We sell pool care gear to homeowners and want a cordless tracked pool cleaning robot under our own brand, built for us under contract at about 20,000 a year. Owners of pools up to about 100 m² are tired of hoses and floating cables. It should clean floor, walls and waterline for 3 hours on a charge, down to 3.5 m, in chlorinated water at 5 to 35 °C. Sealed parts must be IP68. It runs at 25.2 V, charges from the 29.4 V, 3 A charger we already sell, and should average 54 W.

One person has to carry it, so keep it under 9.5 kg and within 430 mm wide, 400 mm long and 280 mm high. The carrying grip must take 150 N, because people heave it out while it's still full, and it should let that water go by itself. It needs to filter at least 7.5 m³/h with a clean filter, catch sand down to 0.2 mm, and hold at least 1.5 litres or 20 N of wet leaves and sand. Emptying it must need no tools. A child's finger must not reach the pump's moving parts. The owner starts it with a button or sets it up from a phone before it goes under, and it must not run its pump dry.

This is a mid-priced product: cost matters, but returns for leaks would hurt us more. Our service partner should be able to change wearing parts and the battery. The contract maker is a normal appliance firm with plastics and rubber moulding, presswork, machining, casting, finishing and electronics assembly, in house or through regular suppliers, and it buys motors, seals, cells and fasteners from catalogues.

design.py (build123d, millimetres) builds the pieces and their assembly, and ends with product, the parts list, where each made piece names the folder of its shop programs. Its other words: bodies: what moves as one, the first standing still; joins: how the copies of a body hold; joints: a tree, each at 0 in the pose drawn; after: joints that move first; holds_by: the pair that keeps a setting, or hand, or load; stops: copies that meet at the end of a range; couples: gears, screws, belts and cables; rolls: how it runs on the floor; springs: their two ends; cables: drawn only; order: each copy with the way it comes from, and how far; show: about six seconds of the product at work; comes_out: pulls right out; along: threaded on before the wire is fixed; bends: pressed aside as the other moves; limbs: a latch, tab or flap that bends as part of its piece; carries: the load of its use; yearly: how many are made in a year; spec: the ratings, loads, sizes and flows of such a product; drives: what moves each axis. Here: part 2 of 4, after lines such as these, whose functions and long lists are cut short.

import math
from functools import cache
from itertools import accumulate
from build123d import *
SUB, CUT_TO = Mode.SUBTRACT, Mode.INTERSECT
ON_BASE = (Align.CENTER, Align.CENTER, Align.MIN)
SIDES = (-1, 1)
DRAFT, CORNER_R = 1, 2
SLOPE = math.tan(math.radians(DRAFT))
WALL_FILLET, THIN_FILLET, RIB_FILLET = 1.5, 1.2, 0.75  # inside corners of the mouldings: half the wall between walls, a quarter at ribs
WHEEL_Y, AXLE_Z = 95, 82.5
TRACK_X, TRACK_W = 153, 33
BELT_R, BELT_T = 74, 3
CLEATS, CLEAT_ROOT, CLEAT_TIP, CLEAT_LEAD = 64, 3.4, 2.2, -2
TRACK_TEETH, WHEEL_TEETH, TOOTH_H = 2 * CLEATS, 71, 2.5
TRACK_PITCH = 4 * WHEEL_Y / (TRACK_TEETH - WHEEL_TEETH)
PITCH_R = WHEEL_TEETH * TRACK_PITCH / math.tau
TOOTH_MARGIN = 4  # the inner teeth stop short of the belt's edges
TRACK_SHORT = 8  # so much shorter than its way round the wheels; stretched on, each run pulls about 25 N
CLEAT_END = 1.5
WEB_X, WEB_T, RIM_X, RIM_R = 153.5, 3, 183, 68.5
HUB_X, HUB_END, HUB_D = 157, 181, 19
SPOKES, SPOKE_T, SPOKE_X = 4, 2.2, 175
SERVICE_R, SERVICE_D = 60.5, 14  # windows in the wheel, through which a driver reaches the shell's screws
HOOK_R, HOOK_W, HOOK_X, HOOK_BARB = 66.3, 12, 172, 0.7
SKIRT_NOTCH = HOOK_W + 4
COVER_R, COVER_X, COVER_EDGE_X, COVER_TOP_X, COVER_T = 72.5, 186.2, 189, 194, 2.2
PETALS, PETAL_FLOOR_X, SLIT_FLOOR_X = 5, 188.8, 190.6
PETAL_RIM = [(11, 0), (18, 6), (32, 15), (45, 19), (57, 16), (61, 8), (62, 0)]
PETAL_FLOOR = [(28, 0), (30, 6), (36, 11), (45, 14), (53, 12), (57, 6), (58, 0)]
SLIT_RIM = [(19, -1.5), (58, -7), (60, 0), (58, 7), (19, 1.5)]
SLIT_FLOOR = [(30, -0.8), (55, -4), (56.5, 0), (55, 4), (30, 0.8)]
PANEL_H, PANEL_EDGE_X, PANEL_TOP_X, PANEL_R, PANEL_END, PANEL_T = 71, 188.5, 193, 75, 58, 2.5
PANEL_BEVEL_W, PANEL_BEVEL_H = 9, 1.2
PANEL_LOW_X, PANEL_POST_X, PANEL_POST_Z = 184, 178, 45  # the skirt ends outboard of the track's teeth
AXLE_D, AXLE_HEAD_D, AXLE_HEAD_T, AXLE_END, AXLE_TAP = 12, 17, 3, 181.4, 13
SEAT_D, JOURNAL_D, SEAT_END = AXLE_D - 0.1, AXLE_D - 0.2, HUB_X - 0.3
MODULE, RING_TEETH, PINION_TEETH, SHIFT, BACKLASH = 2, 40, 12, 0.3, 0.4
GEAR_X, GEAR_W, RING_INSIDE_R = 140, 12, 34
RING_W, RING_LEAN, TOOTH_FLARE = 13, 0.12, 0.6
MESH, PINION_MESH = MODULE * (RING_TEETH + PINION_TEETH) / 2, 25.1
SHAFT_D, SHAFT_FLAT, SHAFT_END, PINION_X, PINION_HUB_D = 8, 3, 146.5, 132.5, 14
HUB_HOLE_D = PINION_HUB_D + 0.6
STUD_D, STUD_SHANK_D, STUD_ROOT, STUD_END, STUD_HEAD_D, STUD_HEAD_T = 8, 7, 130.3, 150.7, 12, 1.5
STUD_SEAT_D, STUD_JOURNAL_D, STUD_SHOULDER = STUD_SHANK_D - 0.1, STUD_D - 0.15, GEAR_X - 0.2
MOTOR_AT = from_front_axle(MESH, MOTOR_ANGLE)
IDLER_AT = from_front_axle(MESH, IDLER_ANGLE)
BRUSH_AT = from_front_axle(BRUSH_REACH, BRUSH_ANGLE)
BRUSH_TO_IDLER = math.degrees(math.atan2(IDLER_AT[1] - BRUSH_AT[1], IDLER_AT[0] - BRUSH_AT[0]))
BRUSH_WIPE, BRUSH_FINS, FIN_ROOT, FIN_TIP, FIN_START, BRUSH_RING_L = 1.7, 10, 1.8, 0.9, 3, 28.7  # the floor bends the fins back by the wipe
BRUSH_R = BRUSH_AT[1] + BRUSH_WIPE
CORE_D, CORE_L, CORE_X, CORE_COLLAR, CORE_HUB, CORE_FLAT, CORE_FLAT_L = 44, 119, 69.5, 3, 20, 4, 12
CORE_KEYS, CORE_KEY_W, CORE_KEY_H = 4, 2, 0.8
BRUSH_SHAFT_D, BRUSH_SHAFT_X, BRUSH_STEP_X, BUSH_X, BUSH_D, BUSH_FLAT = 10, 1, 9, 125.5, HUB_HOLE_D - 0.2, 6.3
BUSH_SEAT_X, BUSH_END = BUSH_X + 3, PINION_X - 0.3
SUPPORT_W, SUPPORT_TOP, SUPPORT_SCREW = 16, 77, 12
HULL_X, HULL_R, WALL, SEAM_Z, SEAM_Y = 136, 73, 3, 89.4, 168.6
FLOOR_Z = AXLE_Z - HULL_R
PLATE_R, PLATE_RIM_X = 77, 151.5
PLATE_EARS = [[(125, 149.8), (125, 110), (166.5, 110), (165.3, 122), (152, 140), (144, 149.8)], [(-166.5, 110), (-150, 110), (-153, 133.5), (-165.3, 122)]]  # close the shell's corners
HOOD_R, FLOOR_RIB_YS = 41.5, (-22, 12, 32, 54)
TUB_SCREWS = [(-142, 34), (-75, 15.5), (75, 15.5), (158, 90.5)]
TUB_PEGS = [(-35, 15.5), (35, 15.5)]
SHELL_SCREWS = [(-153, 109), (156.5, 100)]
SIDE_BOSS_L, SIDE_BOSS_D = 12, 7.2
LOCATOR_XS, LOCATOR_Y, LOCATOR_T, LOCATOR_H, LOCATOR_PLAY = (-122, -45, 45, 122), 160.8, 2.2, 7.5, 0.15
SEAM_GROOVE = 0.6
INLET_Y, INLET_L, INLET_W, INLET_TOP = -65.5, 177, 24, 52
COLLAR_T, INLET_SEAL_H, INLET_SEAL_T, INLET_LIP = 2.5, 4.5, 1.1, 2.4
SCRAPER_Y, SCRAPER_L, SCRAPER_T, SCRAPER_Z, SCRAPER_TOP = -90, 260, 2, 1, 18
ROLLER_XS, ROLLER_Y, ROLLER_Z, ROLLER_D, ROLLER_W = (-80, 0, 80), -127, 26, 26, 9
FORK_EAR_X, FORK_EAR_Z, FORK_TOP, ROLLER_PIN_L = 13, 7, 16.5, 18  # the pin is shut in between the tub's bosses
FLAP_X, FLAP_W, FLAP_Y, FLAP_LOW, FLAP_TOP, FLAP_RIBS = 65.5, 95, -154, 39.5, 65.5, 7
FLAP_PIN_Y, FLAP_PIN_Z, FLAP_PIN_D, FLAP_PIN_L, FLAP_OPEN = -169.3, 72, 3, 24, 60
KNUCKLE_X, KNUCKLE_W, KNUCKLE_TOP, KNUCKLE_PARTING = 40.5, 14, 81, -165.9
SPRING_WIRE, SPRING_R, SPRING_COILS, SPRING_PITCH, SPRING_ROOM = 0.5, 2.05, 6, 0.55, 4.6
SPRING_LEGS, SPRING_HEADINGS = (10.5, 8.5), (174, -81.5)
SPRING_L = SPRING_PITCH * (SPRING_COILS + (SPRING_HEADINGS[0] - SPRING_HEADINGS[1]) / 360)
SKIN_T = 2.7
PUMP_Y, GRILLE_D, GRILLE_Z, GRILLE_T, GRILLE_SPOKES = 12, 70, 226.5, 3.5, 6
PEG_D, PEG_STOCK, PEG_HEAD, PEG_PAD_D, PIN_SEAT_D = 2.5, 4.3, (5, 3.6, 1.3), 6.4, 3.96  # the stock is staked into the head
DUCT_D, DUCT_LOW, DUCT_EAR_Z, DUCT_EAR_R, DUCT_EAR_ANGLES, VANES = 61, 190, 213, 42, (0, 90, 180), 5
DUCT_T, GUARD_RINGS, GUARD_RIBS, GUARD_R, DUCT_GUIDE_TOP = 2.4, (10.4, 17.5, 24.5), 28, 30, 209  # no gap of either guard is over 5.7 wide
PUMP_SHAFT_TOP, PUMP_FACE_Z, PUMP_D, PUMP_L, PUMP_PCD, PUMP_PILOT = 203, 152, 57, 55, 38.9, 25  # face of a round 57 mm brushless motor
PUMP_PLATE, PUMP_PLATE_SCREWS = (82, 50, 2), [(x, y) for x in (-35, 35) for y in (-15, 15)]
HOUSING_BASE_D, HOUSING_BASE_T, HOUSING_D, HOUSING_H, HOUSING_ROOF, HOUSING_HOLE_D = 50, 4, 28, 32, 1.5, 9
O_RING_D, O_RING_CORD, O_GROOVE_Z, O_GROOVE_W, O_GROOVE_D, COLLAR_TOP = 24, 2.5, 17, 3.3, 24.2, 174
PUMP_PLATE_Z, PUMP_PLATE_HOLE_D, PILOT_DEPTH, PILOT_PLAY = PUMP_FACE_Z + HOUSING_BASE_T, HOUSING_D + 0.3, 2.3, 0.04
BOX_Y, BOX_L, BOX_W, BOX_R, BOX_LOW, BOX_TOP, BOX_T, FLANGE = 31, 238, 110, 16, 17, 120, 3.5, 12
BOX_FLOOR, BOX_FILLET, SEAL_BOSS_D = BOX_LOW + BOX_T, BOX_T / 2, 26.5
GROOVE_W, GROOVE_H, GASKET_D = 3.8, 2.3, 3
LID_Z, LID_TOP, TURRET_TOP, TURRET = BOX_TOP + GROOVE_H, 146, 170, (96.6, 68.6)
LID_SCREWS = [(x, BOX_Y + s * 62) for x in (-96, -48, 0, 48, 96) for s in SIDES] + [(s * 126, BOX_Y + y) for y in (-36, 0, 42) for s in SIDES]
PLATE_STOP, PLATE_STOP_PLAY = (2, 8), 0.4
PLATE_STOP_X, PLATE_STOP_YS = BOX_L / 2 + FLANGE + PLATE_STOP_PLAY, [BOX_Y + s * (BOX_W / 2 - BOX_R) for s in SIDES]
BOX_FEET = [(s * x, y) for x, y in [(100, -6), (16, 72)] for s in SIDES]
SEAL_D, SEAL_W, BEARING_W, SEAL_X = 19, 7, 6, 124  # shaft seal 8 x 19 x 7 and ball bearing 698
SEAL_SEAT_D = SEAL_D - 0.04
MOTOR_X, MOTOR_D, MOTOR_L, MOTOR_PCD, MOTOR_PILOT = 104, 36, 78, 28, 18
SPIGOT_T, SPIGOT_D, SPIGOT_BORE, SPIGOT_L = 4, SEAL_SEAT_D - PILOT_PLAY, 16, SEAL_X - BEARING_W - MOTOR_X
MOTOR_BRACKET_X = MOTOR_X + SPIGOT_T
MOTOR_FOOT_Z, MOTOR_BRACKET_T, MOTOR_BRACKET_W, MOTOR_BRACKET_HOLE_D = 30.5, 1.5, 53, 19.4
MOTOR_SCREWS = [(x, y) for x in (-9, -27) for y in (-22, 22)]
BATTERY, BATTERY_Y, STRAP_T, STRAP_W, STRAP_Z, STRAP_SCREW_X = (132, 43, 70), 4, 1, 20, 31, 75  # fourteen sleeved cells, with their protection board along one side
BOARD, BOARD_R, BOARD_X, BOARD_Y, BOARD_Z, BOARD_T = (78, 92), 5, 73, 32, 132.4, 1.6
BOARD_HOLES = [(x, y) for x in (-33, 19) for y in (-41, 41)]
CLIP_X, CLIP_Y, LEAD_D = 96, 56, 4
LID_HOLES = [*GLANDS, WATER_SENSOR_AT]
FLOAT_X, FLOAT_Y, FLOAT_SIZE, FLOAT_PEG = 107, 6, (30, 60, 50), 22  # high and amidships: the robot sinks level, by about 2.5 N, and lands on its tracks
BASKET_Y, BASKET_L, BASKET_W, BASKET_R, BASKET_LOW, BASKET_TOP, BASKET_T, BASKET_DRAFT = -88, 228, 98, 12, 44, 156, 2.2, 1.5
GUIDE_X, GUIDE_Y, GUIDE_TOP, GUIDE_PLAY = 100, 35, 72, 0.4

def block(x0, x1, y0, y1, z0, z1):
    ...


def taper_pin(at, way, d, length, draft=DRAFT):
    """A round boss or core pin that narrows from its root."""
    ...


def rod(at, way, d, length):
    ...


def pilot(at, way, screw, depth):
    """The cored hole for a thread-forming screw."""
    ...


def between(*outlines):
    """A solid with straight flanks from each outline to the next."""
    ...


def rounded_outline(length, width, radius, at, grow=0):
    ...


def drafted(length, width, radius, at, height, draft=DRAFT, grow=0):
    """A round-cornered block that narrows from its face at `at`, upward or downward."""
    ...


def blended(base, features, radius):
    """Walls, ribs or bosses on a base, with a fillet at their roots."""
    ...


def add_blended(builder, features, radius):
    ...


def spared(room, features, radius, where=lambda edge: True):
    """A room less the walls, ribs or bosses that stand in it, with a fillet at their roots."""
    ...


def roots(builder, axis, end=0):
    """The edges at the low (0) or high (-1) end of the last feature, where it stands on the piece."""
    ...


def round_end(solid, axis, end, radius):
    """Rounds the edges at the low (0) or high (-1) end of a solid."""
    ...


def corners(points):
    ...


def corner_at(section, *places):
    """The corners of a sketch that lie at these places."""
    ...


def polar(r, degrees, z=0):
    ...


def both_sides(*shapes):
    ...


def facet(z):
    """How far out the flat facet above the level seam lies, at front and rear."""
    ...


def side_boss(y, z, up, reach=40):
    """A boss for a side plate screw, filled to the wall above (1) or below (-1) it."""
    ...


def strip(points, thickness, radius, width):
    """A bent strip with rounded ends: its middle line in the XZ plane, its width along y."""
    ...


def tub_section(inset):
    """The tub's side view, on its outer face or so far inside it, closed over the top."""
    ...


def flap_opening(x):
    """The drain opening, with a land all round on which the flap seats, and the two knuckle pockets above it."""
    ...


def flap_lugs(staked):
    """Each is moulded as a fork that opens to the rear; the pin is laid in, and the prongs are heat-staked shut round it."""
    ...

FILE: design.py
def locators():
    """Tapered tabs that rise past the level seam and lead the shell onto the tub."""
    def section(x, s, z, half, inner, outer):
        return corners([(x + dx, s * y, z) for dx, y in ((-half, inner), (half, inner), (half, outer), (-half, outer))])
    wall, half = lambda z: facet(z) - 1.1 * SKIN_T - LOCATOR_PLAY, LOCATOR_T / 2
    root = [(SEAM_Z - 40, half + 0.4, LOCATOR_Y - 0.4, SEAM_Y - 2), (SEAM_Z, half, LOCATOR_Y, SEAM_Y - 2)]
    tab = [(SEAM_Z, half, LOCATOR_Y, wall(SEAM_Z)), (SEAM_Z + LOCATOR_H / 2, half - 0.05, LOCATOR_Y + 0.05, wall(SEAM_Z + LOCATOR_H / 2)), (SEAM_Z + LOCATOR_H, half - 0.5, LOCATOR_Y + 0.1, wall(SEAM_Z) - 2)]
    room = tub_section(WALL / 2)
    return [between(*(section(x, s, *level) for level in levels)) & room for levels in (root, tab) for x in LOCATOR_XS for s in SIDES]


def flap_jamb():
    """Frames a drain opening inside the tub, and rises at each end to house a knuckle.."""
    top, lintel, spare = KNUCKLE_TOP + 2.6, FLAP_TOP + 3, 10
    housings = [drafted(KNUCKLE_W + 5.4 + spare, 40, 1, (d * (KNUCKLE_X + spare / 2), -174.6, top + 1), -19, -0.6) for d in SIDES]
    return drafted(FLAP_W + 5.7, 40, 1, (0, FLAP_Y - 15.45, top), -57, -0.6) - spared(block(-70, 70, -200, -140, lintel, top + 1), housings, WALL_FILLET)


def collar_size():
    return INLET_L + 2 * COLLAR_T, INLET_W + 2 * COLLAR_T, 6


@cache
def tub_inside():
    """The room in the tub, less all that stands on its floor and walls.."""
    low = FLOOR_Z + 1
    side = [b for y, z in TUB_SCREWS + TUB_PEGS for b in both_sides(side_boss(y, z, -1))]
    collar = drafted(*collar_size(), (0, INLET_Y, INLET_TOP), low - INLET_TOP, -0.5)
    slot = drafted(SCRAPER_L + 5, SCRAPER_T + 4.4, 1, (0, SCRAPER_Y, SCRAPER_TOP + 2.2), low - SCRAPER_TOP - 2.2, -DRAFT)
    feet = [taper_pin((x, y, BOX_LOW), (0, 0, -1), 14, BOX_LOW - low, -8) for x, y in BOX_FEET]
    basket = drafted(BASKET_L, BASKET_W, BASKET_R, (0, BASKET_Y, BASKET_TOP), BASKET_LOW - BASKET_TOP, BASKET_DRAFT, GUIDE_PLAY)
    ribs = [drafted(1.6, BASKET_W + 10, 0.6, (GUIDE_X, BASKET_Y, GUIDE_TOP), low - GUIDE_TOP, -0.6)]
    ribs += [drafted(21, 1.6, 0.6, (GUIDE_X + 10, BASKET_Y + s * GUIDE_Y, GUIDE_TOP), low - GUIDE_TOP, -0.6) for s in SIDES]
    rests = both_sides(*(rib - basket for rib in ribs))
    floor = [drafted(2 * HULL_X - 6, 2.2, 0.6, (0, y, low), BOX_LOW - 1 - low) for y in FLOOR_RIB_YS]
    ear = ROLLER_Z + FORK_EAR_Z
    forks = [taper_pin(at, (0, 0, -1), 6, ear - low, -0.5) - pilot(at, (0, 0, -1), 2.9, 9.5) for x in ROLLER_XS for d in SIDES for at in [(x + d * FORK_EAR_X, ROLLER_Y, ear)]]
    jambs = [Pos(s * FLAP_X) * flap_jamb() for s in SIDES]
    seat = drafted(14, 2 * SUPPORT_SCREW + 14, 3, (0, BRUSH_AT[0], SUPPORT_TOP + 10), -14, -3)
    room = spared(tub_section(WALL), [collar, slot, *feet], WALL_FILLET)
    room = spared(room, [*jambs, seat], THIN_FILLET)
    room = spared(room, [*rests, *floor, *forks], RIB_FILLET)
    return room.cut(*side) & block(-200, 200, -220, 220, 0, 140)


def tub_bottom_cuts():
    under = FLOOR_Z - 1
    inlet = drafted(INLET_L, INLET_W, 3.5, (0, INLET_Y, INLET_TOP), under - INLET_TOP, -0.5)
    slot = drafted(SCRAPER_L, SCRAPER_T - 0.5, 0.2, (0, SCRAPER_Y, SCRAPER_TOP), under - SCRAPER_TOP, -0.5)
    feet = [taper_pin((x, y, under), (0, 0, 1), 10, BOX_LOW - 3 - under, 3) + rod((x, y, under), (0, 0, 1), 3.9, BOX_LOW - under) for x, y in BOX_FEET]
    rollers = [drafted(ROLLER_W + 0.8, ROLLER_D + 1, 1, (x, ROLLER_Y, 32), -24, -3) for x in ROLLER_XS]
    seat = drafted(9, 2 * SUPPORT_SCREW + 9, 1, (0, BRUSH_AT[0], SUPPORT_TOP + 7), -14, -DRAFT)
    screws = [rod((0, BRUSH_AT[0] + d * SUPPORT_SCREW, SUPPORT_TOP), (0, 0, 1), 3.9, 10) for d in SIDES]
    return [inlet, slot, *feet, *rollers, seat.fuse(*screws)]


def tub_side_slide():
    holes = [pilot((HULL_X, y, z), (-1, 0, 0), 3.5, SIDE_BOSS_L - 1.2) for y, z in TUB_SCREWS] + [taper_pin((HULL_X, y, z), (-1, 0, 0), 4.3, 9, 0.5) for y, z in TUB_PEGS]
    return block(HULL_X, HULL_X + 80, -260, 260, -60, 200).fuse(*holes)


def above_seam():
    """The rims at the level seam, its groove at the rear, and a relief for the stub of the shell's gate."""
    rims = [block(-200, 200, -220, -160, SEAM_Z, 200), block(-200, 200, 163.5, 220, SEAM_Z, 200), block(-200, 200, SEAM_Y, 220, SEAM_Z - 3, 200)]
    return [block(-8, 8, 160, 220, SEAM_Z - 0.7, 200), *rims, block(-200, 200, -220, 1 - SEAM_Y, SEAM_Z - SEAM_GROOVE, 200)]


def make_tub(staked=True):
    with BuildPart() as tub:
        add(tub_section(0))
        add(flap_lugs(staked))
        add(block(-200, 200, -220, SEAM_Y, 0, 125), mode=CUT_TO)
        for cut in (tub_inside(), *above_seam()):
            add(cut, mode=SUB)
        add(locators())
        for cut in (*tub_bottom_cuts(), *(flap_opening(s * FLAP_X) for s in SIDES), *both_sides(tub_side_slide())):
            add(cut, mode=SUB)
    return tub.part


def make_inlet_seal():
    """Grips the rim of the tub's collar."""
    def outline(z, grow):
        return rounded_outline(*collar_size(), (0, 0, z), grow)
    low, top, leg = -INLET_SEAL_H, INLET_SEAL_T + 0.2, 0.1 - COLLAR_T
    with BuildPart() as seal:
        add(between(outline(low, INLET_LIP), outline(top, 0.8)))
        add(between(outline(low, INLET_LIP - INLET_SEAL_T), outline(-1, -0.1), outline(0, -0.1)) - between(outline(low, leg), outline(0, leg)), mode=SUB)
        add(between(outline(low, leg - INLET_SEAL_T), outline(top, leg - INLET_SEAL_T - 0.1)), mode=SUB)
    return seal.part


def post_wells():
    """The hollows of the two posts, through which the infill panel is screwed on.."""
    return [taper_pin((HULL_X, 0, AXLE_Z + s * PANEL_POST_Z), (1, 0, 0), 10, PANEL_POST_X - 2.5 - HULL_X) for s in SIDES]


def make_right_plate():
    outer, out = HULL_X + WALL, (1, 0, 0)
    gusset = between(rounded_outline(26.5, 2, 0.6, (19.2, 0, -1)), rounded_outline(5, 1.6, 0.6, (8.5, 0, 15)))  # six brace each axle's boss
    with BuildPart() as plate:
        with BuildSketch(Plane.YZ.offset(HULL_X)) as outline:
            with Locations((0, AXLE_Z)):
                SlotCenterToCenter(2 * WHEEL_Y, 2 * PLATE_R)
        extrude(amount=PLATE_RIM_X - HULL_X, taper=DRAFT)
        with BuildSketch(Plane.YZ.offset(outer)):
            with Locations((0, AXLE_Z)):
                SlotCenterToCenter(2 * WHEEL_Y, 2 * (PLATE_R - 2.7))
        extrude(amount=20, taper=-DRAFT, mode=SUB)
        fillet(plate.edges().group_by(Axis.X)[1], THIN_FILLET)
        add([Solid.extrude(Face(corners([(HULL_X, y, z) for y, z in ear])), (WALL, 0, 0)) for ear in PLATE_EARS])
        with BuildSketch(Plane.YZ.offset(outer - 1)) as ribs:  # stiffening ribs
            with Locations((-1, AXLE_Z - 26), (-1, AXLE_Z + 26)):
                Rectangle(54, 2)
            with Locations((-28, AXLE_Z), (26, AXLE_Z)):
                Rectangle(2, 2 * PLATE_R - 3)
            fillet(ribs.vertices().filter_by_position(Axis.Y, AXLE_Z - 30, AXLE_Z + 30), THIN_FILLET)
        add_blended(plate, [extrude(amount=10, taper=0.6, mode=Mode.PRIVATE)], RIB_FILLET)
        for y in (-WHEEL_Y, WHEEL_Y):
            add(taper_pin((outer, y, AXLE_Z), out, 19, SEAT_END - outer))
            fillet(roots(plate, Axis.X), WALL_FILLET)
            add_blended(plate, [on_side(1, y, AXLE_Z, 60 * k, outer) * gusset for k in range(6)], RIB_FILLET)
            add(rod((HULL_X, y, AXLE_Z), out, SEAT_D, 30), mode=SUB)
        for z in (AXLE_Z - PANEL_POST_Z, AXLE_Z + PANEL_POST_Z):  # posts for the infill panel
            add(taper_pin((outer, 0, z), out, 15, PANEL_POST_X - outer))
            fillet(roots(plate, Axis.X), WALL_FILLET)
            add(rod((HULL_X, 0, z), out, 3.9, 50), mode=SUB)
        add(post_wells(), mode=SUB)
        add(taper_pin((outer, *IDLER_AT), out, 13, STUD_SHOULDER - outer))  # bosses for idler stud and brush bush, tied by a web
        add([taper_pin((HULL_X, *IDLER_AT), (-1, 0, 0), 14, HULL_X - STUD_ROOT), taper_pin((HULL_X, *BRUSH_AT), (-1, 0, 0), 20, HULL_X - BUSH_SEAT_X)])
        fillet(roots(plate, Axis.X, -1), THIN_FILLET)
        add(on_side(1, *BRUSH_AT, BRUSH_TO_IDLER) * drafted(PINION_MESH, 2.4, 0.5, (PINION_MESH / 2, 0, HULL_X), STUD_ROOT + 0.5 - HULL_X))
        add(rod((STUD_ROOT, *IDLER_AT), out, STUD_SEAT_D, 20), mode=SUB)
        add(on_side(1, *BRUSH_AT) * (taper_pin((0, 0, BUSH_SEAT_X), (0, 0, 1), BUSH_D + 0.15, 20, -0.6) - block(BUSH_FLAT + 0.1, 10, -10, 10, BUSH_SEAT_X, BUSH_END - 0.4)), mode=SUB)
        add(rod((HULL_X, *MOTOR_AT), out, HUB_HOLE_D, WALL), mode=SUB)
        add([rod((HULL_X, y, z), out, 3.9, WALL) for y, z in TUB_SCREWS + SHELL_SCREWS], mode=SUB)
        add([taper_pin((HULL_X, y, z), (-1, 0, 0), 4, 5, 2) for y, z in TUB_PEGS])
        stop = drafted(*PLATE_STOP, 0.6, (0, 0, HULL_X), PLATE_STOP_X - HULL_X)  # two bear on the sealed box's flange when the pump's suction draws the plate in
        add([on_side(1, y, BOX_TOP - BOX_T / 2) * stop for y in PLATE_STOP_YS])
        fillet(roots(plate, Axis.X, -1), RIB_FILLET)
    return plate.part


def make_left_plate():
    with BuildPart() as plate:
        add(mirror(make_right_plate(), Plane.YZ, mode=Mode.PRIVATE))
    return plate.part


def panel_bow(drop):
    """All that lies under the infill panel's bowed face."""
    with BuildSketch(Plane.YZ.offset(-70)) as side:
        with BuildLine():
            ThreePointArc((-PANEL_H - 1, PANEL_EDGE_X - drop), (0, PANEL_TOP_X - drop), (PANEL_H + 1, PANEL_EDGE_X - drop))
            Polyline((PANEL_H + 1, PANEL_EDGE_X - drop), (PANEL_H + 1, 150), (-PANEL_H - 1, 150), (-PANEL_H - 1, PANEL_EDGE_X - drop))
        make_face()
    return Solid.extrude(side.sketch.face(), (140, 0, 0))


def panel_outline(z, inset):
    with BuildSketch(Plane.XY.offset(z)) as outline:
        Rectangle(2 * (PANEL_END - inset), 2 * (PANEL_H - inset))
        with Locations((-WHEEL_Y, 0), (WHEEL_Y, 0)):
            Circle(PANEL_R + inset, mode=SUB)
    return outline.sketch


def panel_bevel():
    """The facet along the front wheel's arc; it follows the bow."""
    def section(angle):
        bow = lambda p: PANEL_TOP_X - (PANEL_TOP_X - PANEL_EDGE_X) * (p.Y / (PANEL_H + 1)) ** 2
        low, high = (polar(PANEL_R + f * PANEL_BEVEL_W, angle) + (WHEEL_Y, 0, 0) for f in (-0.2, 1.2))
        return corners([low + (0, 0, bow(low) - 1.2 * PANEL_BEVEL_H), high + (0, 0, bow(high) + 0.2 * PANEL_BEVEL_H), high + (0, 0, 200), low + (0, 0, 200)])
    return Solid.make_loft([section(angle) for angle in range(110, 251, 14)])


def panel_room(wall):
    return between(panel_outline(PANEL_LOW_X, wall - 0.3), panel_outline(PANEL_TOP_X, wall - 0.1)) & panel_bow(wall + 0.3)


def make_infill_panel():
    """Drawn with z outward from the robot's middle, x forward and y up from the axles."""
    with BuildPart() as panel:
        add(between(panel_outline(PANEL_LOW_X, 0), panel_outline(PANEL_TOP_X + 1, 0.2)))
        add(panel_bow(0), mode=CUT_TO)
        add(both_sides(panel_bevel()), mode=SUB)
        add(panel_room(PANEL_T), mode=SUB)
        for y in (-PANEL_POST_Z, PANEL_POST_Z):
            add(taper_pin((0, y, PANEL_POST_X), (0, 0, 1), 7, 11.6, -0.5))
            add(pilot((0, y, PANEL_POST_X), (0, 0, 1), 3.5, 11.2), mode=SUB)
    return panel.part


def tapering(half, parting, s, low):
    """Gives draft to those faces of a flap that look along its pin."""
    right = [(half + s * 50 * SLOPE, parting - 50), (half, parting), (half + s * 50 * SLOPE, parting + 50)]
    return Solid.extrude(Face(corners([(x, y, low) for x, y in right] + [(-x, y, low) for x, y in right[::-1]])), (0, 0, 100))


def between_knuckles(low):
    return tapering(KNUCKLE_X - KNUCKLE_W / 2 + 0.2, KNUCKLE_PARTING, 1, low)


def make_flap(hand):
    """Drawn about its middle; the knuckle nearer the robot's middle is round and large."""
    rim = lambda z: -WHEEL_Y - math.sqrt(HULL_R**2 - (AXLE_Z - z) ** 2)
    pin = (FLAP_PIN_Y, FLAP_PIN_Z)

    def across(x, width, points):
        return Solid.extrude(Face(corners([(x - width / 2, y, z) for y, z in points])), (width, 0, 0))

    with BuildPart() as flap:
        add(across(0, FLAP_W, [(FLAP_Y, FLAP_LOW), (FLAP_Y + 2.2, FLAP_LOW + 0.1), (FLAP_Y + 2.2, FLAP_TOP - 0.3), (rim(FLAP_TOP), FLAP_TOP), (rim(FLAP_TOP - 2.4), FLAP_TOP - 2.4), (FLAP_Y + 0.8, FLAP_TOP - 2.7),
                               (FLAP_Y + 0.8, FLAP_TOP - 8.4), (FLAP_Y, FLAP_TOP - 8.8)]))
        with BuildSketch(Plane.XZ.offset(-FLAP_Y - 1)):
            with Locations((0, (FLAP_LOW + FLAP_TOP) / 2)):
                with GridLocations((FLAP_W - 2.2) / (FLAP_RIBS - 1), 0, FLAP_RIBS, 1):
                    Rectangle(2.2, FLAP_TOP - FLAP_LOW - 1)
        ribs = extrude(amount=16, taper=0.7, mode=Mode.PRIVATE)
        add(ribs & rod((-60, -WHEEL_Y, AXLE_Z), (1, 0, 0), 2 * HULL_R, 120))
        for d in SIDES:
            inner = d == -hand
            width = KNUCKLE_W - 0.4 - (0 if inner else SPRING_ROOM)
            x = d * (KNUCKLE_X - KNUCKLE_W / 2 + 0.2 + width / 2)
            add(rod((x - width / 2, *pin), (1, 0, 0), 6.6, width))
            add(across(x, width, [(pin[0] - 0.6, pin[1]), (rim(FLAP_TOP) + 0.2, FLAP_TOP - 0.3), (rim(FLAP_TOP) + 2.8, FLAP_TOP - 0.3), (pin[0] + 2, pin[1])]))
            add(across(x, width, [(pin[0] + a.X, pin[1] + a.Y) for a in (Vector(u, v).rotate(Axis.Z, 45) for u, v in ((0, -1.2), (9, -1.2), (9, 1.2), (0, 1.2)))]))
            if inner:
                add(rod((x - d * width / 2, *pin), (d, 0, 0), 12, 9))
        add(rod((-60, *pin), (1, 0, 0), FLAP_PIN_D + 0.3, 120), mode=SUB)
        add(tapering(FLAP_W / 2, FLAP_Y + 1.5, -1, 0), mode=CUT_TO)
        add(between_knuckles(FLAP_TOP + 0.1), mode=SUB)
    return flap.part


def make_left_flap():
    return make_flap(-1)


def make_right_flap():
    return make_flap(1)


def spring_legs():
    """Root and tip of the leg that lies on the tub, and of the one that lies on the flap."""
    roots = [polar(SPRING_R, heading + 90, z) for heading, z in zip(SPRING_HEADINGS, (0, SPRING_L))]
    return [(root, root + polar(s * leg, heading)) for root, s, leg, heading in zip(roots, SIDES, SPRING_LEGS, SPRING_HEADINGS)]


def make_flap_spring():
    """A light torsion spring that shuts the flap; its coils are drawn as a ring."""
    with BuildPart() as spring:
        with BuildSketch(Plane.XY.offset(-SPRING_WIRE / 2)):
            Circle(SPRING_R + SPRING_WIRE / 2 + 0.01)
            Circle(SPRING_R - SPRING_WIRE / 2 - 0.01, mode=SUB)
        extrude(amount=SPRING_L + SPRING_WIRE + 0.01)
        add([rod(root, tip - root, SPRING_WIRE, (tip - root).length) for root, tip in spring_legs()])
    return spring.part


def make_roller():
    r, w = ROLLER_D / 2, ROLLER_W / 2
    with BuildPart() as roller:
        with BuildSketch(Plane.XZ):
            with BuildLine():
                for s in SIDES:
                    Polyline((2.15, 0), (2.15, s * w), (4.3, s * w), (4.5, s * 1.2), (r - 3.4, s * 1.2), (r - 3.2, s * w), (r - 1.5, s * w))
                ThreePointArc((r - 1.5, w), (r, 0), (r - 1.5, -w))
            make_face()
        revolve()
    return roller.part


def make_roller_fork():
    """A hood over the roller, drawn about the pin.."""
    wide, long, ear = ROLLER_W + 1, ROLLER_D + 2.4, (0, 0, FORK_EAR_Z)
    with BuildPart() as fork:
        add([drafted(wide + 4.8, long + 4.8, 2, ear, h) for h in (FORK_TOP - FORK_EAR_Z, -24)])
        with BuildSketch(Plane(ear)):
            SlotOverall(2 * FORK_EAR_X + 8, 8)
            with Locations((-FORK_EAR_X, 0), (FORK_EAR_X, 0)):
                Circle(1.65, mode=SUB)
        extrude(amount=2.5)
        add(drafted(wide - 0.2, long, 0.6, (0, 0, FORK_TOP - 2.3), -34, -0.5), mode=SUB)
        add(rod((-20, -WHEEL_Y - ROLLER_Y, AXLE_Z - ROLLER_Z), (1, 0, 0), 2 * (HULL_R - WALL - 0.1), 40), mode=CUT_TO)
        Cylinder(PIN_SEAT_D / 2, 40, rotation=(0, 90, 0), mode=SUB)
    return fork.part


def make_scraper():
    """The rubber lip behind the suction mouth.."""
    with BuildPart() as scraper:
        with BuildSketch():
            RectangleRounded(SCRAPER_L + 0.3, SCRAPER_TOP - SCRAPER_Z, 1)
        extrude(amount=SCRAPER_T)
    return scraper.part


def make_float():
    """Pushed onto two pegs of the box lid."""
    length, width, height = FLOAT_SIZE
    with BuildPart() as foam:
        add(drafted(length, width, 6, (0, 0, 0), height, 2))
        chamfer(foam.edges().group_by(Axis.Z)[-1], 3)
        add([taper_pin((0, d * FLOAT_PEG, 0), (0, 0, 1), 4, 17, 0.6) for d in SIDES], mode=SUB)
    return foam.part


# ---------------------------------------------------------------- Running gear; z runs outward from the robot's middle
def gear_outline(teeth, shift, z, lean):
    """Involute teeth of 20 degrees, the first on +x; lean thins them for draft."""
    pitch = MODULE * teeth / 2
    base, tip, root = pitch * math.cos(math.radians(20)), pitch + MODULE * (1 + shift) - lean, pitch - MODULE * (1.25 - shift) - lean
    involute = lambda r: math.tan(a := math.acos(min(base / r, 1))) - a
    thick = MODULE * (math.pi / 2 + 2 * shift * math.tan(math.radians(20))) - BACKLASH / 2 - 2 * lean
    half = lambda r: math.degrees(thick / (2 * pitch) + involute(pitch) - involute(r))
    start, edges = max(base + 0.1, root + 0.8), []
    radii = (start, (start + tip) / 2, tip)
    foot = half(start) + math.degrees(0.15 / root)
    for k in range(teeth):
        mid = 360 * k / teeth
        up, down = ([polar(r, mid + s * half(r), z) for r in radii[::-s]] for s in SIDES)
        after = polar(root, mid + foot, z)
        edges += [Edge.make_line(polar(root, mid - foot, z), up[0]), Edge.make_three_point_arc(*up), Edge.make_line(up[2], down[0]), Edge.make_three_point_arc(*down),
                  Edge.make_line(down[2], after), Edge.make_line(after, polar(root, mid + 360 / teeth - foot, z))]
    return Wire(edges)


def small_gear():
    """The toothed rim and web of pinion and idler."""
    teeth = between(gear_outline(PINION_TEETH, SHIFT, GEAR_X, 0), gear_outline(PINION_TEETH, SHIFT, GEAR_X + GEAR_W, 0.11))
    return teeth - taper_pin((0, 0, GEAR_X + 2.5), (0, 0, 1), 15.4, GEAR_W, -DRAFT)


def flatted(z0, z1):
    """The seat for an 8 mm shaft end with its flat; it widens toward its mouth at z0."""
    def section(z, play):
        with BuildSketch(Plane.XY.offset(z)) as outline:
            Circle(SHAFT_D / 2 + play)
            split(bisect_by=Plane.YZ.offset(SHAFT_FLAT + play), keep=Keep.BOTTOM)
        return outline.sketch
    return between(section(z0, 0.02 + (z1 - z0) * 0.6 * SLOPE), section(z1, 0.02))


def make_pinion():
    """One moulding drives the front wheel and the brush. Its long hub bears the jammed motor's torque on the flat, and fills the hole in the side plate.."""
    with BuildPart() as gear:
        add(small_gear())
        add(taper_pin((0, 0, GEAR_X), (0, 0, 1), 12, SHAFT_END + 2 - GEAR_X))
        add(taper_pin((0, 0, GEAR_X), (0, 0, -1), PINION_HUB_D, GEAR_X - PINION_X))
        add(flatted(PINION_X, SHAFT_END), mode=SUB)
        add(Solid.make_cone(4.4, 4, 0.4, Plane((0, 0, PINION_X))), mode=SUB)
        add(rod((0, 0, GEAR_X), (0, 0, 1), 4.4, GEAR_W), mode=SUB)
    return gear.part


def make_idler_gear():
    with BuildPart() as idler:
        add(small_gear())
        add(taper_pin((0, 0, GEAR_X), (0, 0, 1), 12.4, STUD_END - 0.2 - GEAR_X))
        add(rod((0, 0, GEAR_X), (0, 0, 1), STUD_D, GEAR_W), mode=SUB)
    return idler.part


def stud_profile():
    """Radius and place along the idler's stud: knurled shank, journal, head."""
    shank, journal, head, top = STUD_SHANK_D / 2, STUD_JOURNAL_D / 2, STUD_HEAD_D / 2, STUD_END + STUD_HEAD_T
    return [(0, STUD_ROOT), (shank - 0.4, STUD_ROOT), (shank, STUD_ROOT + 0.7), (shank, STUD_SHOULDER), (journal, STUD_SHOULDER), (journal, STUD_END), (head, STUD_END), (head, top - 0.4), (head - 0.4, top), (0, top)]


def make_idler_stud():
    """Headed, and pressed into the side plate as far as its shoulder.."""
    return turned(*stud_profile())


def sprocket_outline(z, lean):
    """The teeth that carry the track, with a gap on +x."""
    step, top, low = 360 / WHEEL_TEETH, BELT_R - 0.05 - lean, BELT_R - TOOTH_H - 0.3 - lean
    wide, narrow = math.degrees((1.9 + lean) / top), math.degrees((1.1 + lean) / low)
    return corners([polar(r, k * step + a, z) for k in range(WHEEL_TEETH) for r, a in ((top, -wide), (low, -narrow), (low, narrow), (top, wide))])


def hook_windows():
    """Core pins that pass through the web and form the undersides of the four lips."""
    pin = between(rounded_outline(2.8, HOOK_W + 2.4, 0.3, (HOOK_R + 0.7, 0, HOOK_X)), rounded_outline(4.2, HOOK_W + 2.8, 0.3, (HOOK_R + 0.2, 0, WEB_X - 1)))
    return [pin.rotate(Axis.Z, 45 + 90 * k) for k in range(4)]


def make_wheel():
    """One moulding serves as drive wheel and idler."""
    web_top, inner = WEB_X + WEB_T, RING_INSIDE_R
    with BuildPart() as wheel:
        with BuildSketch(Plane.XZ) as section:
            Polygon((inner, WEB_X), (BELT_R - 0.15, WEB_X), (BELT_R - 0.05, web_top), (RIM_R + 2, web_top), (RIM_R + 2, RIM_X), (RIM_R + 0.4, RIM_X), (RIM_R, web_top),
                    (inner + 3.1, web_top), (inner + 3, HUB_X + WEB_T), (HUB_D / 2, HUB_X + WEB_T), (HUB_D / 2 - 0.3, HUB_END),
                    (AXLE_D / 2, HUB_END), (AXLE_D / 2, HUB_X + 0.6), (AXLE_D / 2 + 0.6, HUB_X), (inner - 0.1, HUB_X), align=None)
            fillet(corner_at(section, (RIM_R, web_top), (inner + 3.1, web_top), (inner + 3, HUB_X + WEB_T), (HUB_D / 2, HUB_X + WEB_T), (inner - 0.1, HUB_X)), WALL_FILLET)
        revolve()
        spoke = drafted(RIM_R - HUB_D / 2 + 3, SPOKE_T, 0.3, ((RIM_R + HUB_D / 2) / 2, 0, web_top - 1), SPOKE_X - web_top + 1, 0.6) - rod((0, 0, WEB_X), (0, 0, 1), 2 * inner + 2, HUB_X + 1 - WEB_X)
        add_blended(wheel, [spoke.rotate(Axis.Z, 360 * k / SPOKES) for k in range(SPOKES)], RIB_FILLET)
        with Locations((0, 0, WEB_X)), PolarLocations(SERVICE_R, SPOKES, 20):
            Cylinder(SERVICE_D / 2, WEB_T + WALL_FILLET, align=ON_BASE, mode=SUB)
        lip = drafted(3, HOOK_W + 3, 0.3, (HOOK_R + 1.5, 0, web_top), HOOK_X + 3.5 - web_top, 0.5)
        lip = lip.fuse(*(drafted(5, 2, 0.4, (HOOK_R, s * (HOOK_W / 2 + 1.9), web_top), RIM_X - 1 - web_top, 0.5) for s in SIDES))
        add([lip.rotate(Axis.Z, 45 + 90 * k) for k in range(4)])
        rim = between(sprocket_outline(web_top, 0), sprocket_outline(RIM_X, 0.26)) - rod((0, 0, web_top), (0, 0, 1), 2 * RIM_R + 3, RIM_X - web_top)
        levels = [(WEB_X, -TOOTH_FLARE), *((WEB_X - depth, RING_LEAN * depth / RING_W) for depth in (TOOTH_FLARE, RING_W))]  # the teeth flare into the web, clear of the pinion's face
        gear = between(*(gear_outline(RING_TEETH, -SHIFT, z, lean) for z, lean in levels)) - taper_pin((0, 0, WEB_X), (0, 0, -1), 2 * inner, 15, -DRAFT)
        add([rim, gear])
        add(hook_windows(), mode=SUB)
    return wheel.part


def cover_dome(drop):
    """The cover's face, or the inside of it so much lower."""
    with BuildSketch(Plane.XZ) as section:
        with BuildLine():
            r, top = COVER_R - 2.4 * drop, COVER_TOP_X - drop
            ThreePointArc((0, top), (32, top - 0.55), (r - 9 + 2 * drop, top - 2.2))
            if drop:
                Polyline((r - 9 + 2 * drop, top - 2.2), (HOOK_R - 2.1, COVER_X + 2), (HOOK_R - 2, COVER_X - 1), (0, COVER_X - 1), (0, top))
            else:
                ThreePointArc((r - 9, top - 2.2), (r - 4, top - 3), (r - 0.1, COVER_EDGE_X))
                Polyline((r - 0.1, COVER_EDGE_X), (r, COVER_X), (0, COVER_X), (0, top))
        make_face()
    return Solid.revolve(section.sketch.face(), 360, Axis.Z)


def cover_recesses(grow):
    """Five petals and five narrow recesses, or what backs them inside."""
    def petal(half, z, out):
        points = half + [(u, -v) for u, v in half[-2:0:-1]]
        return Wire(Edge.make_spline([Vector(44 + (u - 44) * (1 + out / 22), v * (1 + out / 16), z) for u, v in points], periodic=True, parameters=list(range(len(points) + 1))))
    top = COVER_TOP_X + 0.2 - 0.5 * grow
    big = between(petal(PETAL_FLOOR, PETAL_FLOOR_X - grow, 0.5 * grow), petal(PETAL_RIM, top, 0.9 * grow))
    slit = between(*(corners([(u + math.copysign(0.6 * grow, u - 40), v + math.copysign(0.7 * grow, v) * bool(v), z) for u, v in points]) for points, z in ((SLIT_FLOOR, SLIT_FLOOR_X - grow), (SLIT_RIM, top))))
    return [big.rotate(Axis.Z, 72 * k) for k in range(PETALS)] + [slit.rotate(Axis.Z, 36 + 72 * k) for k in range(PETALS)]

def make_wheel_cover():
    with BuildPart() as cover:
        add(cover_dome(0))
        add(cover_dome(COVER_T).cut(*cover_recesses(COVER_T)), mode=SUB)
        add(cover_recesses(0), mode=SUB)
        with BuildSketch(Plane.XY.offset(COVER_X)):  # the skirt rests on the wheel's rim and keeps the track's teeth on it
            Circle(BELT_R - 0.3)
            Circle(RIM_R + 2, mode=SUB)
            with PolarLocations(COVER_R, 4):
                Rectangle(8, SKIRT_NOTCH, mode=SUB)
        extrude(amount=RIM_X + 0.1 - COVER_X)
        for k in range(4):  # snap hooks, sloped both ways so that a blade prises the cover off
            barb = HOOK_R + 0.3 + HOOK_BARB
            side = [(HOOK_R - 2.6, COVER_X + 3), (HOOK_R - 2.2, HOOK_X - 5), (HOOK_R - 0.9, HOOK_X - 5), (barb, HOOK_X - 1.4), (barb, HOOK_X - 0.6), (HOOK_R - 0.3, HOOK_X + 0.15), (HOOK_R - 0.3, COVER_X + 3)]
            hook = Solid.extrude(Face(corners([(u, -HOOK_W, z) for u, z in side])), (0, 2 * HOOK_W, 0)) & drafted(20, HOOK_W + 0.4, 1, (HOOK_R, 0, COVER_X + 3), HOOK_X - COVER_X - 9)
            add(hook.rotate(Axis.Z, 90 * k))
    return cover.part


def track_place(s, half):
    """Where the belt's middle line lies after s, from the top of its rear end rearward: (that end's centre or the foot, outward angle)."""
    turn, run = math.pi * PITCH_R, 2 * half
    s %= 2 * (turn + run)
    if s < turn:
        return -half, 90 + math.degrees(s / PITCH_R)
    if s < turn + run:
        return s - turn - half, 270
    if s < 2 * turn + run:
        return half, 270 + math.degrees((s - turn - run) / PITCH_R)
    return half - (s - 2 * turn - run), 90


def make_track():
    """With x forward, y up from the axles and z across its width. Drawn as moulded, before the wheels stretch it."""
    half, length, root, edge = WHEEL_Y - TRACK_SHORT / 4, TRACK_PITCH * TRACK_TEETH - TRACK_SHORT, BELT_R + BELT_T, TRACK_W / 2

    def row(count, points):
        places = [track_place(CLEAT_LEAD - TRACK_SHORT / 4 + k * length / count, half) for k in range(count)]
        return [Face(corners([Vector(x, 0) + Vector(u, v).rotate(Axis.Z, a) for u, v in points])) for x, a in places]

    def oval(z, r):
        with BuildSketch(Plane.XY.offset(z)) as outline:
            SlotCenterToCenter(2 * half, 2 * r)
        return outline.sketch

    with BuildPart() as track:
        with BuildSketch():
            SlotCenterToCenter(2 * half, 2 * root)
            SlotCenterToCenter(2 * half, 2 * BELT_R, mode=SUB)
            add(row(CLEATS, [(root - 0.5, -CLEAT_ROOT / 2), (AXLE_Z - 0.5, -CLEAT_TIP / 2), (AXLE_Z, -CLEAT_TIP / 2 + 0.5), (AXLE_Z, CLEAT_TIP / 2 - 0.5), (AXLE_Z - 0.5, CLEAT_TIP / 2), (root - 0.5, CLEAT_ROOT / 2)]))
        extrude(amount=edge, both=True)
        ends = [(edge + 1, AXLE_Z - CLEAT_END - 1), (edge - CLEAT_END - 1, AXLE_Z + 1)]
        add(between(*(oval(-z, r) for z, r in ends), *(oval(z, r) for z, r in ends[::-1])), mode=CUT_TO)
        with BuildSketch():
            add(row(TRACK_TEETH, [(BELT_R - TOOTH_H, -0.9), (BELT_R + 0.3, -1.7), (BELT_R + 0.3, 1.7), (BELT_R - TOOTH_H, 0.9)]))
        extrude(amount=edge - TOOTH_MARGIN, both=True)
    return track.part


def axle_profile():
    """Radius and place along the axle: head, knurled seat, journal."""
    head, seat, journal = HULL_X - AXLE_HEAD_T, AXLE_D / 2, JOURNAL_D / 2
    return [(0, head), (AXLE_HEAD_D / 2 - 0.5, head), (AXLE_HEAD_D / 2, head + 0.5), (AXLE_HEAD_D / 2, HULL_X), (seat, HULL_X), (seat, SEAT_END - 1), (journal, SEAT_END - 0.5),
            (journal, AXLE_END - 0.6), (journal - 0.6, AXLE_END), (0, AXLE_END)]


def make_axle():
    """Headed, knurled into the side plate, tapped M6.."""
    with BuildPart() as axle:
        with BuildSketch(Plane.XZ):
            Polygon(*axle_profile(), align=None)
        revolve()
        add(tapped_hole(AXLE_END, 6, 5, AXLE_TAP, AXLE_TAP + 4), mode=SUB)
    return axle.part


def tapped_hole(z, d, drill, thread, depth, point=0.3):
    with BuildSketch(Plane.XZ) as section:
        Polygon((0, z), (0, z - depth - point * drill), (drill / 2, z - depth), (drill / 2, z - thread), (d / 2, z - thread), (d / 2, z), align=None)
    return Solid.revolve(section.sketch.face(), 360, Axis.Z)


# ---------------------------------------------------------------- Brush
def brush_shaft_profile():
    """Radius and place along the brush shaft, from its inner end."""
    r, big = SHAFT_D / 2, BRUSH_SHAFT_D / 2
    return [(r - 0.5, BRUSH_SHAFT_X), (r, BRUSH_SHAFT_X + 0.5), (r, BRUSH_STEP_X), (big - 0.4, BRUSH_STEP_X), (big, BRUSH_STEP_X + 0.4), (big, BUSH_X - 0.7), (big - 0.4, BUSH_X - 0.3), (r, BUSH_X - 0.3), (r, SHAFT_END - 0.5), (r - 0.5, SHAFT_END)]


def make_brush_shaft():
    with BuildPart() as shaft:
        with BuildSketch(Plane.XZ):
            Polygon((0, BRUSH_SHAFT_X), *brush_shaft_profile(), (0, SHAFT_END), align=None)
        revolve()
        add(block(SHAFT_FLAT, 10, -10, 10, PINION_X - 0.1, SHAFT_END + 1), mode=SUB)
        add(block(CORE_FLAT, 10, -10, 10, CORE_X - CORE_FLAT_L / 2, CORE_X + CORE_FLAT_L / 2), mode=SUB)
        add(tapped_hole(SHAFT_END, 4, 3.3, 9, 12, 0.18), mode=SUB)
    return shaft.part


def make_brush_core():
    """Moulded onto its shaft, whose flat keys it; four ribs key the sleeves."""
    r, half = CORE_D / 2, CORE_L / 2
    with BuildPart() as core:
        with BuildSketch(Plane.XZ) as section:
            Polygon((0, 0), (7.7, 0), (7.7, 1.2), (7.4, CORE_HUB), (0, CORE_HUB), align=None)
            Polygon((7, 0), (r + 3, 0), (r + 2.95, CORE_COLLAR / 2), (r, CORE_COLLAR / 2), (r - 0.7, half), (r - 2.5, half), (r - 3.2, 1.2), (7, 1.2), align=None)
            fillet(corner_at(section, (7.7, 1.2), (r - 3.2, 1.2)), THIN_FILLET)
            fillet(corner_at(section, (r, CORE_COLLAR / 2)), RIB_FILLET)
        revolve()
        rib = drafted(13.6, 2, 0.2, (13.3, 0, 0.5), 18.5, 0.6)
        add_blended(core, [rib.rotate(Axis.Z, 90 * k) for k in range(4)], THIN_FILLET / 2)
        key = between(rounded_outline(CORE_KEY_H + 1, CORE_KEY_W + 0.6, 0.3, (r + CORE_KEY_H / 2 - 0.5, 0, 0)), rounded_outline(CORE_KEY_H + 1, CORE_KEY_W - 0.6, 0.3, (r + CORE_KEY_H / 2 - 1.2, 0, half)))
        add([key.rotate(Axis.Z, 360 * k / CORE_KEYS) for k in range(CORE_KEYS)])
        with Locations(*(polar(13.3, 45 + 90 * k) for k in range(4))):
            Cylinder(3.5, 4, mode=SUB)
        add(rod((0, 0, 0), (0, 0, 1), BRUSH_SHAFT_D, CORE_HUB) - block(CORE_FLAT, 10, -10, 10, -1, CORE_FLAT_L / 2), mode=SUB)
        mirror(about=Plane.XY)
    return core.part


def make_brush_ring():
    """A finned rubber sleeve, stretched onto the core. One fin leaves the floor as the next meets it; all are drawn unbent."""
    r = CORE_D / 2 - 0.9
    with BuildPart() as ring:
        with BuildSketch():
            Circle(r + 3.6)
            with PolarLocations(0, BRUSH_FINS, FIN_START):
                Polygon((r + 2, -FIN_ROOT / 2), (BRUSH_R, -FIN_TIP / 2), (BRUSH_R, FIN_TIP / 2), (r + 2, FIN_ROOT / 2), align=None)
            Circle(r, mode=SUB)
            with PolarLocations(CORE_D / 2 + CORE_KEY_H - 2, CORE_KEYS):
                Rectangle(3.2, CORE_KEY_W, mode=SUB)
        extrude(amount=BRUSH_RING_L)
    return ring.part


def make_brush_bush():
    """Lies between the shaft's shoulder and the side plate's boss; its flat keeps it from turning."""
    with BuildPart() as bush:
        with BuildSketch(Plane.XZ):
            r = SHAFT_D / 2 + 0.12
            Polygon((r + 0.4, BUSH_X), (9.4, BUSH_X), (9.5, BUSH_SEAT_X), (BUSH_D / 2, BUSH_SEAT_X), (BUSH_D / 2, BUSH_END - 0.5), (BUSH_D / 2 - 0.5, BUSH_END), (r, BUSH_END), (r, BUSH_X + 0.4), align=None)
        revolve()
        add(block(BUSH_FLAT, 10, -10, 10, BUSH_SEAT_X, GEAR_X), mode=SUB)
    return bush.part


def make_brush_support():
    """Carries the inner ends of both brush shafts; z runs along them and y up."""
    top = SUPPORT_TOP + 7 - BRUSH_AT[1]
    with BuildPart() as support:
        with BuildSketch():
            Polygon((-6, 0), (6, 0), (SUPPORT_SCREW, top - 14), (SUPPORT_SCREW, top), (-SUPPORT_SCREW, top), (-SUPPORT_SCREW, top - 14), align=None)
        extrude(amount=1.8, both=True)
        add([taper_pin((0, 0, 0), (0, 0, s), 14.4, SUPPORT_W / 2) for s in SIDES])
        add([rod((s * SUPPORT_SCREW, top, 0), (0, -1, 0), 7.6, 14) for s in SIDES])
        Cylinder(SHAFT_D / 2 + 0.15, SUPPORT_W, mode=SUB)
        add(support_holes(), mode=SUB)
    return support.part


def support_holes():
    return [pilot((s * SUPPORT_SCREW, SUPPORT_TOP + 7 - BRUSH_AT[1], 0), (0, -1, 0), 3.5, 11.5) for s in SIDES]


# ---------------------------------------------------------------- Sealed box
def box_ring(z, height, inner, outer):
    at = (0, BOX_Y, z)
    return drafted(BOX_L, BOX_W, BOX_R, at, height, 2, outer) - drafted(BOX_L, BOX_W, BOX_R, at, height, -2, inner)


def box_screw_places():
    """Bosses on the floor: motor brackets and battery strap."""
    motors = [(s * (MOTOR_BRACKET_X + x), MOTOR_AT[0] + y, MOTOR_FOOT_Z) for s in SIDES for x, y in MOTOR_SCREWS]
    return motors + [(s * STRAP_SCREW_X, BATTERY_Y, STRAP_Z) for s in SIDES]


def seal_bore(d=SEAL_SEAT_D):
    """One bore through the wall for motor spigot, bearing and seal, with a lead-in at its mouth."""
    inside, mouth = BOX_L / 2 - BOX_T - 2, SEAL_X + SEAL_W + 0.5
    return on_side(1, *MOTOR_AT) * turned((0, inside), (d / 2, inside), (d / 2, mouth - 0.6), (10, mouth), (10, mouth + 30), (0, mouth + 30))


def moulded_box(bore):
    top = (0, BOX_Y, BOX_TOP)
    with BuildPart() as box:
        add(drafted(BOX_L, BOX_W, BOX_R, top, BOX_LOW - BOX_TOP, 0.75))
        fillet(box.edges().group_by(Axis.Z)[0], 5)
        add(drafted(BOX_L, BOX_W, BOX_R, top, -BOX_T, 2, FLANGE))
        fillet(box.edges(Select.NEW), BOX_FILLET)
        add(both_sides(taper_pin((BOX_L / 2 - 3, *MOTOR_AT), (1, 0, 0), SEAL_BOSS_D, SEAL_X + SEAL_W + 3.5 - BOX_L / 2)))
        fillet(box.edges(Select.NEW), BOX_FILLET)
        add([taper_pin((x, y, BOX_TOP - 1), (0, 0, -1), 7.6, 12, 0.5) for x, y in LID_SCREWS])
        add([taper_pin((x, y, BOX_TOP), (0, 0, 1), 7, GROOVE_H) for x, y in LID_SCREWS])
        add([between(rounded_outline(2.6, BOX_W + 18, 0.5, (x, BOX_Y, BOX_TOP - 1)), rounded_outline(1.2, BOX_W - 3, 0.5, (x, BOX_Y, 42))) for x in (-72, -24, 24, 72)])
        room = drafted(BOX_L, BOX_W, BOX_R, top, BOX_FLOOR - BOX_TOP, 0.75, -BOX_T)
        ribs = [drafted(2.2, BOX_W - 4, 0.6, (s * (MOTOR_BRACKET_X + x), BOX_Y, BOX_FLOOR - 1), 10) for s in SIDES for x, _ in MOTOR_SCREWS[::2]]  # the water's pressure must not tilt the motors
        add(spared(round_end(room, Axis.Z, 0, WALL_FILLET), ribs, RIB_FILLET), mode=SUB)
        add([box_ring(BOX_TOP, GROOVE_H, -BOX_T, -BOX_T + 1.5), box_ring(BOX_TOP, GROOVE_H, -BOX_T + 1.5 + GROOVE_W, -BOX_T + 3 + GROOVE_W)])
        for x, y, z in box_screw_places():
            add(taper_pin((x, y, z), (0, 0, -1), 6, z - BOX_FLOOR, -DRAFT))
            add(pilot((x, y, z), (0, 0, -1), 2.9, 10), mode=SUB)
        for x, y in BOX_FEET:
            add(taper_pin((x, y, BOX_FLOOR), (0, 0, 1), 8.6, 11))
            add(pilot((x, y, BOX_LOW), (0, 0, 1), 3.5, 11.5), mode=SUB)
        add([drafted(2.2, 24, 0.6, (s * (BATTERY[0] / 2 + 1.6), BATTERY_Y, BOX_FLOOR), 8) for s in SIDES])
        add([drafted(24, 2.2, 0.6, (s * 30, BATTERY_Y + BATTERY[1] / 2 + 1.6, BOX_FLOOR), 8) for s in SIDES])
        add([drafted(2.2, 3, 0.6, (x, BATTERY_Y - BATTERY[1] / 2 - 2, BOX_FLOOR), 12) for x in (-50, 0, 50)])
        add([pilot((x, y, LID_Z), (0, 0, -1), 3.5, 13) for x, y in LID_SCREWS], mode=SUB)
        add(both_sides(bore), mode=SUB)
    return box.part


def make_box():
    return moulded_box(seal_bore())


def pump_guard():
    """A ring of ribs under the duct keeps fingers from the impeller; four of them rise round the duct, lead it over the blades and centre it."""
    root, duct = TURRET_TOP - 2, DUCT_D / 2 + DUCT_T + 0.25
    rib = drafted(4, 2.2, 0.5, (GUARD_R, 0, root), DUCT_LOW - 1.5 - root, 0.75)
    cheek = Face(corners([(r, -2, z) for r, z in ((0, DUCT_LOW - 1.5), (duct, DUCT_LOW - 1.5), (duct + 0.3, DUCT_GUIDE_TOP - 6), (duct + 3.4, DUCT_GUIDE_TOP + 1), (0, DUCT_GUIDE_TOP + 1))]))
    guide = drafted(11, 2.4, 0.5, (GUARD_R + 3.5, 0, root), DUCT_GUIDE_TOP - root, 0.55) - Solid.extrude(cheek, (0, 4, 0))
    return [Pos(0, PUMP_Y) * (rib if k % (GUARD_RIBS // 4) else guide).rotate(Axis.Z, 45 + 360 * k / GUARD_RIBS) for k in range(GUARD_RIBS)]


def lid_dome(inset):
    """The lid's dome and the turret on it, on their outer faces or so far inside them."""
    foot, edge = LID_Z + BOX_T, BOX_FILLET + BOX_T - inset
    dome = drafted(BOX_L, BOX_W, BOX_R, (0, BOX_Y, LID_Z), LID_TOP - inset - LID_Z, DRAFT, -inset)
    turret = drafted(*TURRET, 12, (0, PUMP_Y, foot), TURRET_TOP - inset - foot, DRAFT, -inset)
    return round_end(dome, Axis.Z, -1, edge), [round_end(turret, Axis.Z, -1, edge)]


def make_lid():
    rim, ceiling, turret = (0, BOX_Y, LID_Z), TURRET_TOP - BOX_T, (0, PUMP_Y, LID_TOP - BOX_T)
    with BuildPart() as lid:
        add(drafted(BOX_L, BOX_W, BOX_R, rim, BOX_T, 2, FLANGE))
        add(blended(*lid_dome(0), BOX_FILLET))
        fillet(lid.edges(Select.NEW), BOX_FILLET)
        add(taper_pin((0, PUMP_Y, TURRET_TOP), (0, 0, 1), HOUSING_D + 2 * BOX_T, COLLAR_TOP - TURRET_TOP))
        fillet(roots(lid, Axis.Z), BOX_FILLET)
        add(pump_guard())
        add(blended(*lid_dome(BOX_T), BOX_T), mode=SUB)
        for x, y, z in [(x, PUMP_Y + y, PUMP_PLATE_Z + PUMP_PLATE[2]) for x, y in PUMP_PLATE_SCREWS] + [(x, y, BOARD_Z + BOARD_T) for x, y in board_screws()]:
            roof = ceiling if z > LID_TOP else turret[2]
            add(taper_pin((x, y, z), (0, 0, 1), 6, roof - z, -DRAFT))
            add(pilot((x, y, z), (0, 0, 1), 2.9, 9.5), mode=SUB)
        add([taper_pin((s * CLIP_X, CLIP_Y + d * (LEAD_D + 3) / 2, LID_TOP), (0, 0, 1), 3.2, 7, 0.5) for s in SIDES for d in SIDES])  # forks that pinch the leads' service loops
        add([taper_pin((s * FLOAT_X, FLOAT_Y + d * FLOAT_PEG, LID_TOP), (0, 0, 1), 4.3, 16, 0.5) for s in SIDES for d in SIDES])
        seat = HOUSING_D / 2 + 0.06
        add(Pos(0, PUMP_Y) * turned((0, ceiling), (seat + 0.7, ceiling), (seat + 0.06, ceiling + 1.5), (seat, COLLAR_TOP), (0, COLLAR_TOP)), mode=SUB)
        add([taper_pin((x, y, LID_TOP), (0, 0, -1), 12.3, BOX_T, -DRAFT) for x, y in LID_HOLES], mode=SUB)
        add([taper_pin((x, y, LID_Z + BOX_T), (0, 0, -1), 4, BOX_T, -DRAFT) for x, y in LID_SCREWS], mode=SUB)
    return lid.part


def board_screws():
    return [(BOARD_X - x, BOARD_Y + y) for x, y in BOARD_HOLES]


def make_gasket():
    with BuildPart() as gasket:
        path = rounded_outline(BOX_L, BOX_W, BOX_R, (0, 0, 0), -BOX_T + 1.5 + GROOVE_W / 2).wire()
        with BuildSketch(Plane(path @ 0, z_dir=path % 0)):
            Circle(GASKET_D / 2)
        sweep(path=path)
    return gasket.part


def motor_bracket_line():
    t = MOTOR_BRACKET_T
    return [(-33, MOTOR_FOOT_Z + t / 2 - MOTOR_AT[1]), (t / 2, MOTOR_FOOT_Z + t / 2 - MOTOR_AT[1]), (t / 2, 20)]


def make_motor_bracket():
    """Carries the gearmotor's weight and torque. Drawn about the middle of its upright face, x along the shaft."""
    with BuildPart() as bracket:
        add(strip(motor_bracket_line(), MOTOR_BRACKET_T, MOTOR_BRACKET_T, MOTOR_BRACKET_W))
        with Locations(Plane.YZ):
            Cylinder(MOTOR_BRACKET_HOLE_D / 2, 6, mode=SUB)
            with PolarLocations(MOTOR_PCD / 2, 4, 45):
                Cylinder(1.7, 6, mode=SUB)
        with Locations(*((x, y, MOTOR_FOOT_Z - MOTOR_AT[1]) for x, y in MOTOR_SCREWS)):
            Cylinder(1.8, 6, mode=SUB)
    return bracket.part


def pilot_recess(d):
    """Radius and depth of the seat for a motor's pilot, from its mouth."""
    r = (d + PILOT_PLAY) / 2
    return [(r + 0.4, 0), (r, 0.4), (r, PILOT_DEPTH)]


def spigot_outside():
    r, rim = SPIGOT_D / 2, MOTOR_D / 2
    return [(r - 0.4, SPIGOT_L), (r, SPIGOT_L - 0.7), (r, SPIGOT_T), (rim - 0.3, SPIGOT_T), (rim, SPIGOT_T - 0.3)]


def make_motor_spigot():
    """Centres the gearbox in the reamed bore that also holds bearing and seal; the bearing stops on its nose."""
    with BuildPart() as spigot:
        add(turned(*pilot_recess(MOTOR_PILOT), (SPIGOT_BORE / 2, PILOT_DEPTH), (SPIGOT_BORE / 2, SPIGOT_L), *spigot_outside(), (MOTOR_D / 2, 0)))
        with PolarLocations(MOTOR_PCD / 2, 4, 45):
            Cylinder(1.7, SPIGOT_T, align=ON_BASE, mode=SUB)
    return spigot.part


def housing_outside():
    r, rim = HOUSING_D / 2, HOUSING_BASE_D / 2
    return [(r - 0.7, HOUSING_H), (r, HOUSING_H - 1.5), (r, HOUSING_BASE_T), (rim - 0.3, HOUSING_BASE_T), (rim, HOUSING_BASE_T - 0.3)]


def housing_inside():
    """The motor's pilot, a free way with a lead-in, and the seat of both seals."""
    seat, roof = SEAL_SEAT_D / 2, HOUSING_H - HOUSING_ROOF
    mouth = roof - 2 * SEAL_W - 0.5
    return [*pilot_recess(PUMP_PILOT), (seat + 0.5, PILOT_DEPTH), (seat + 0.5, mouth - 2), (seat, mouth), (seat, roof)]


def make_seal_housing():
    """Sits on the pump motor's pilot and holds two seals, with grease between them, true to its shaft. Its neck stands in the stream and cools the motor."""
    hole = HOUSING_HOLE_D / 2
    with BuildPart() as housing:
        add(turned(*housing_inside(), (hole, HOUSING_H - HOUSING_ROOF), (hole, HOUSING_H), *housing_outside(), (HOUSING_BASE_D / 2, 0)))
        add(Pos(0, 0, O_GROOVE_Z) * ring(O_GROOVE_D, HOUSING_D + 1, O_GROOVE_W), mode=SUB)
        with PolarLocations(PUMP_PCD / 2, 4, 45):
            Cylinder(2.25, HOUSING_BASE_T, align=ON_BASE, mode=SUB)
    return housing.part
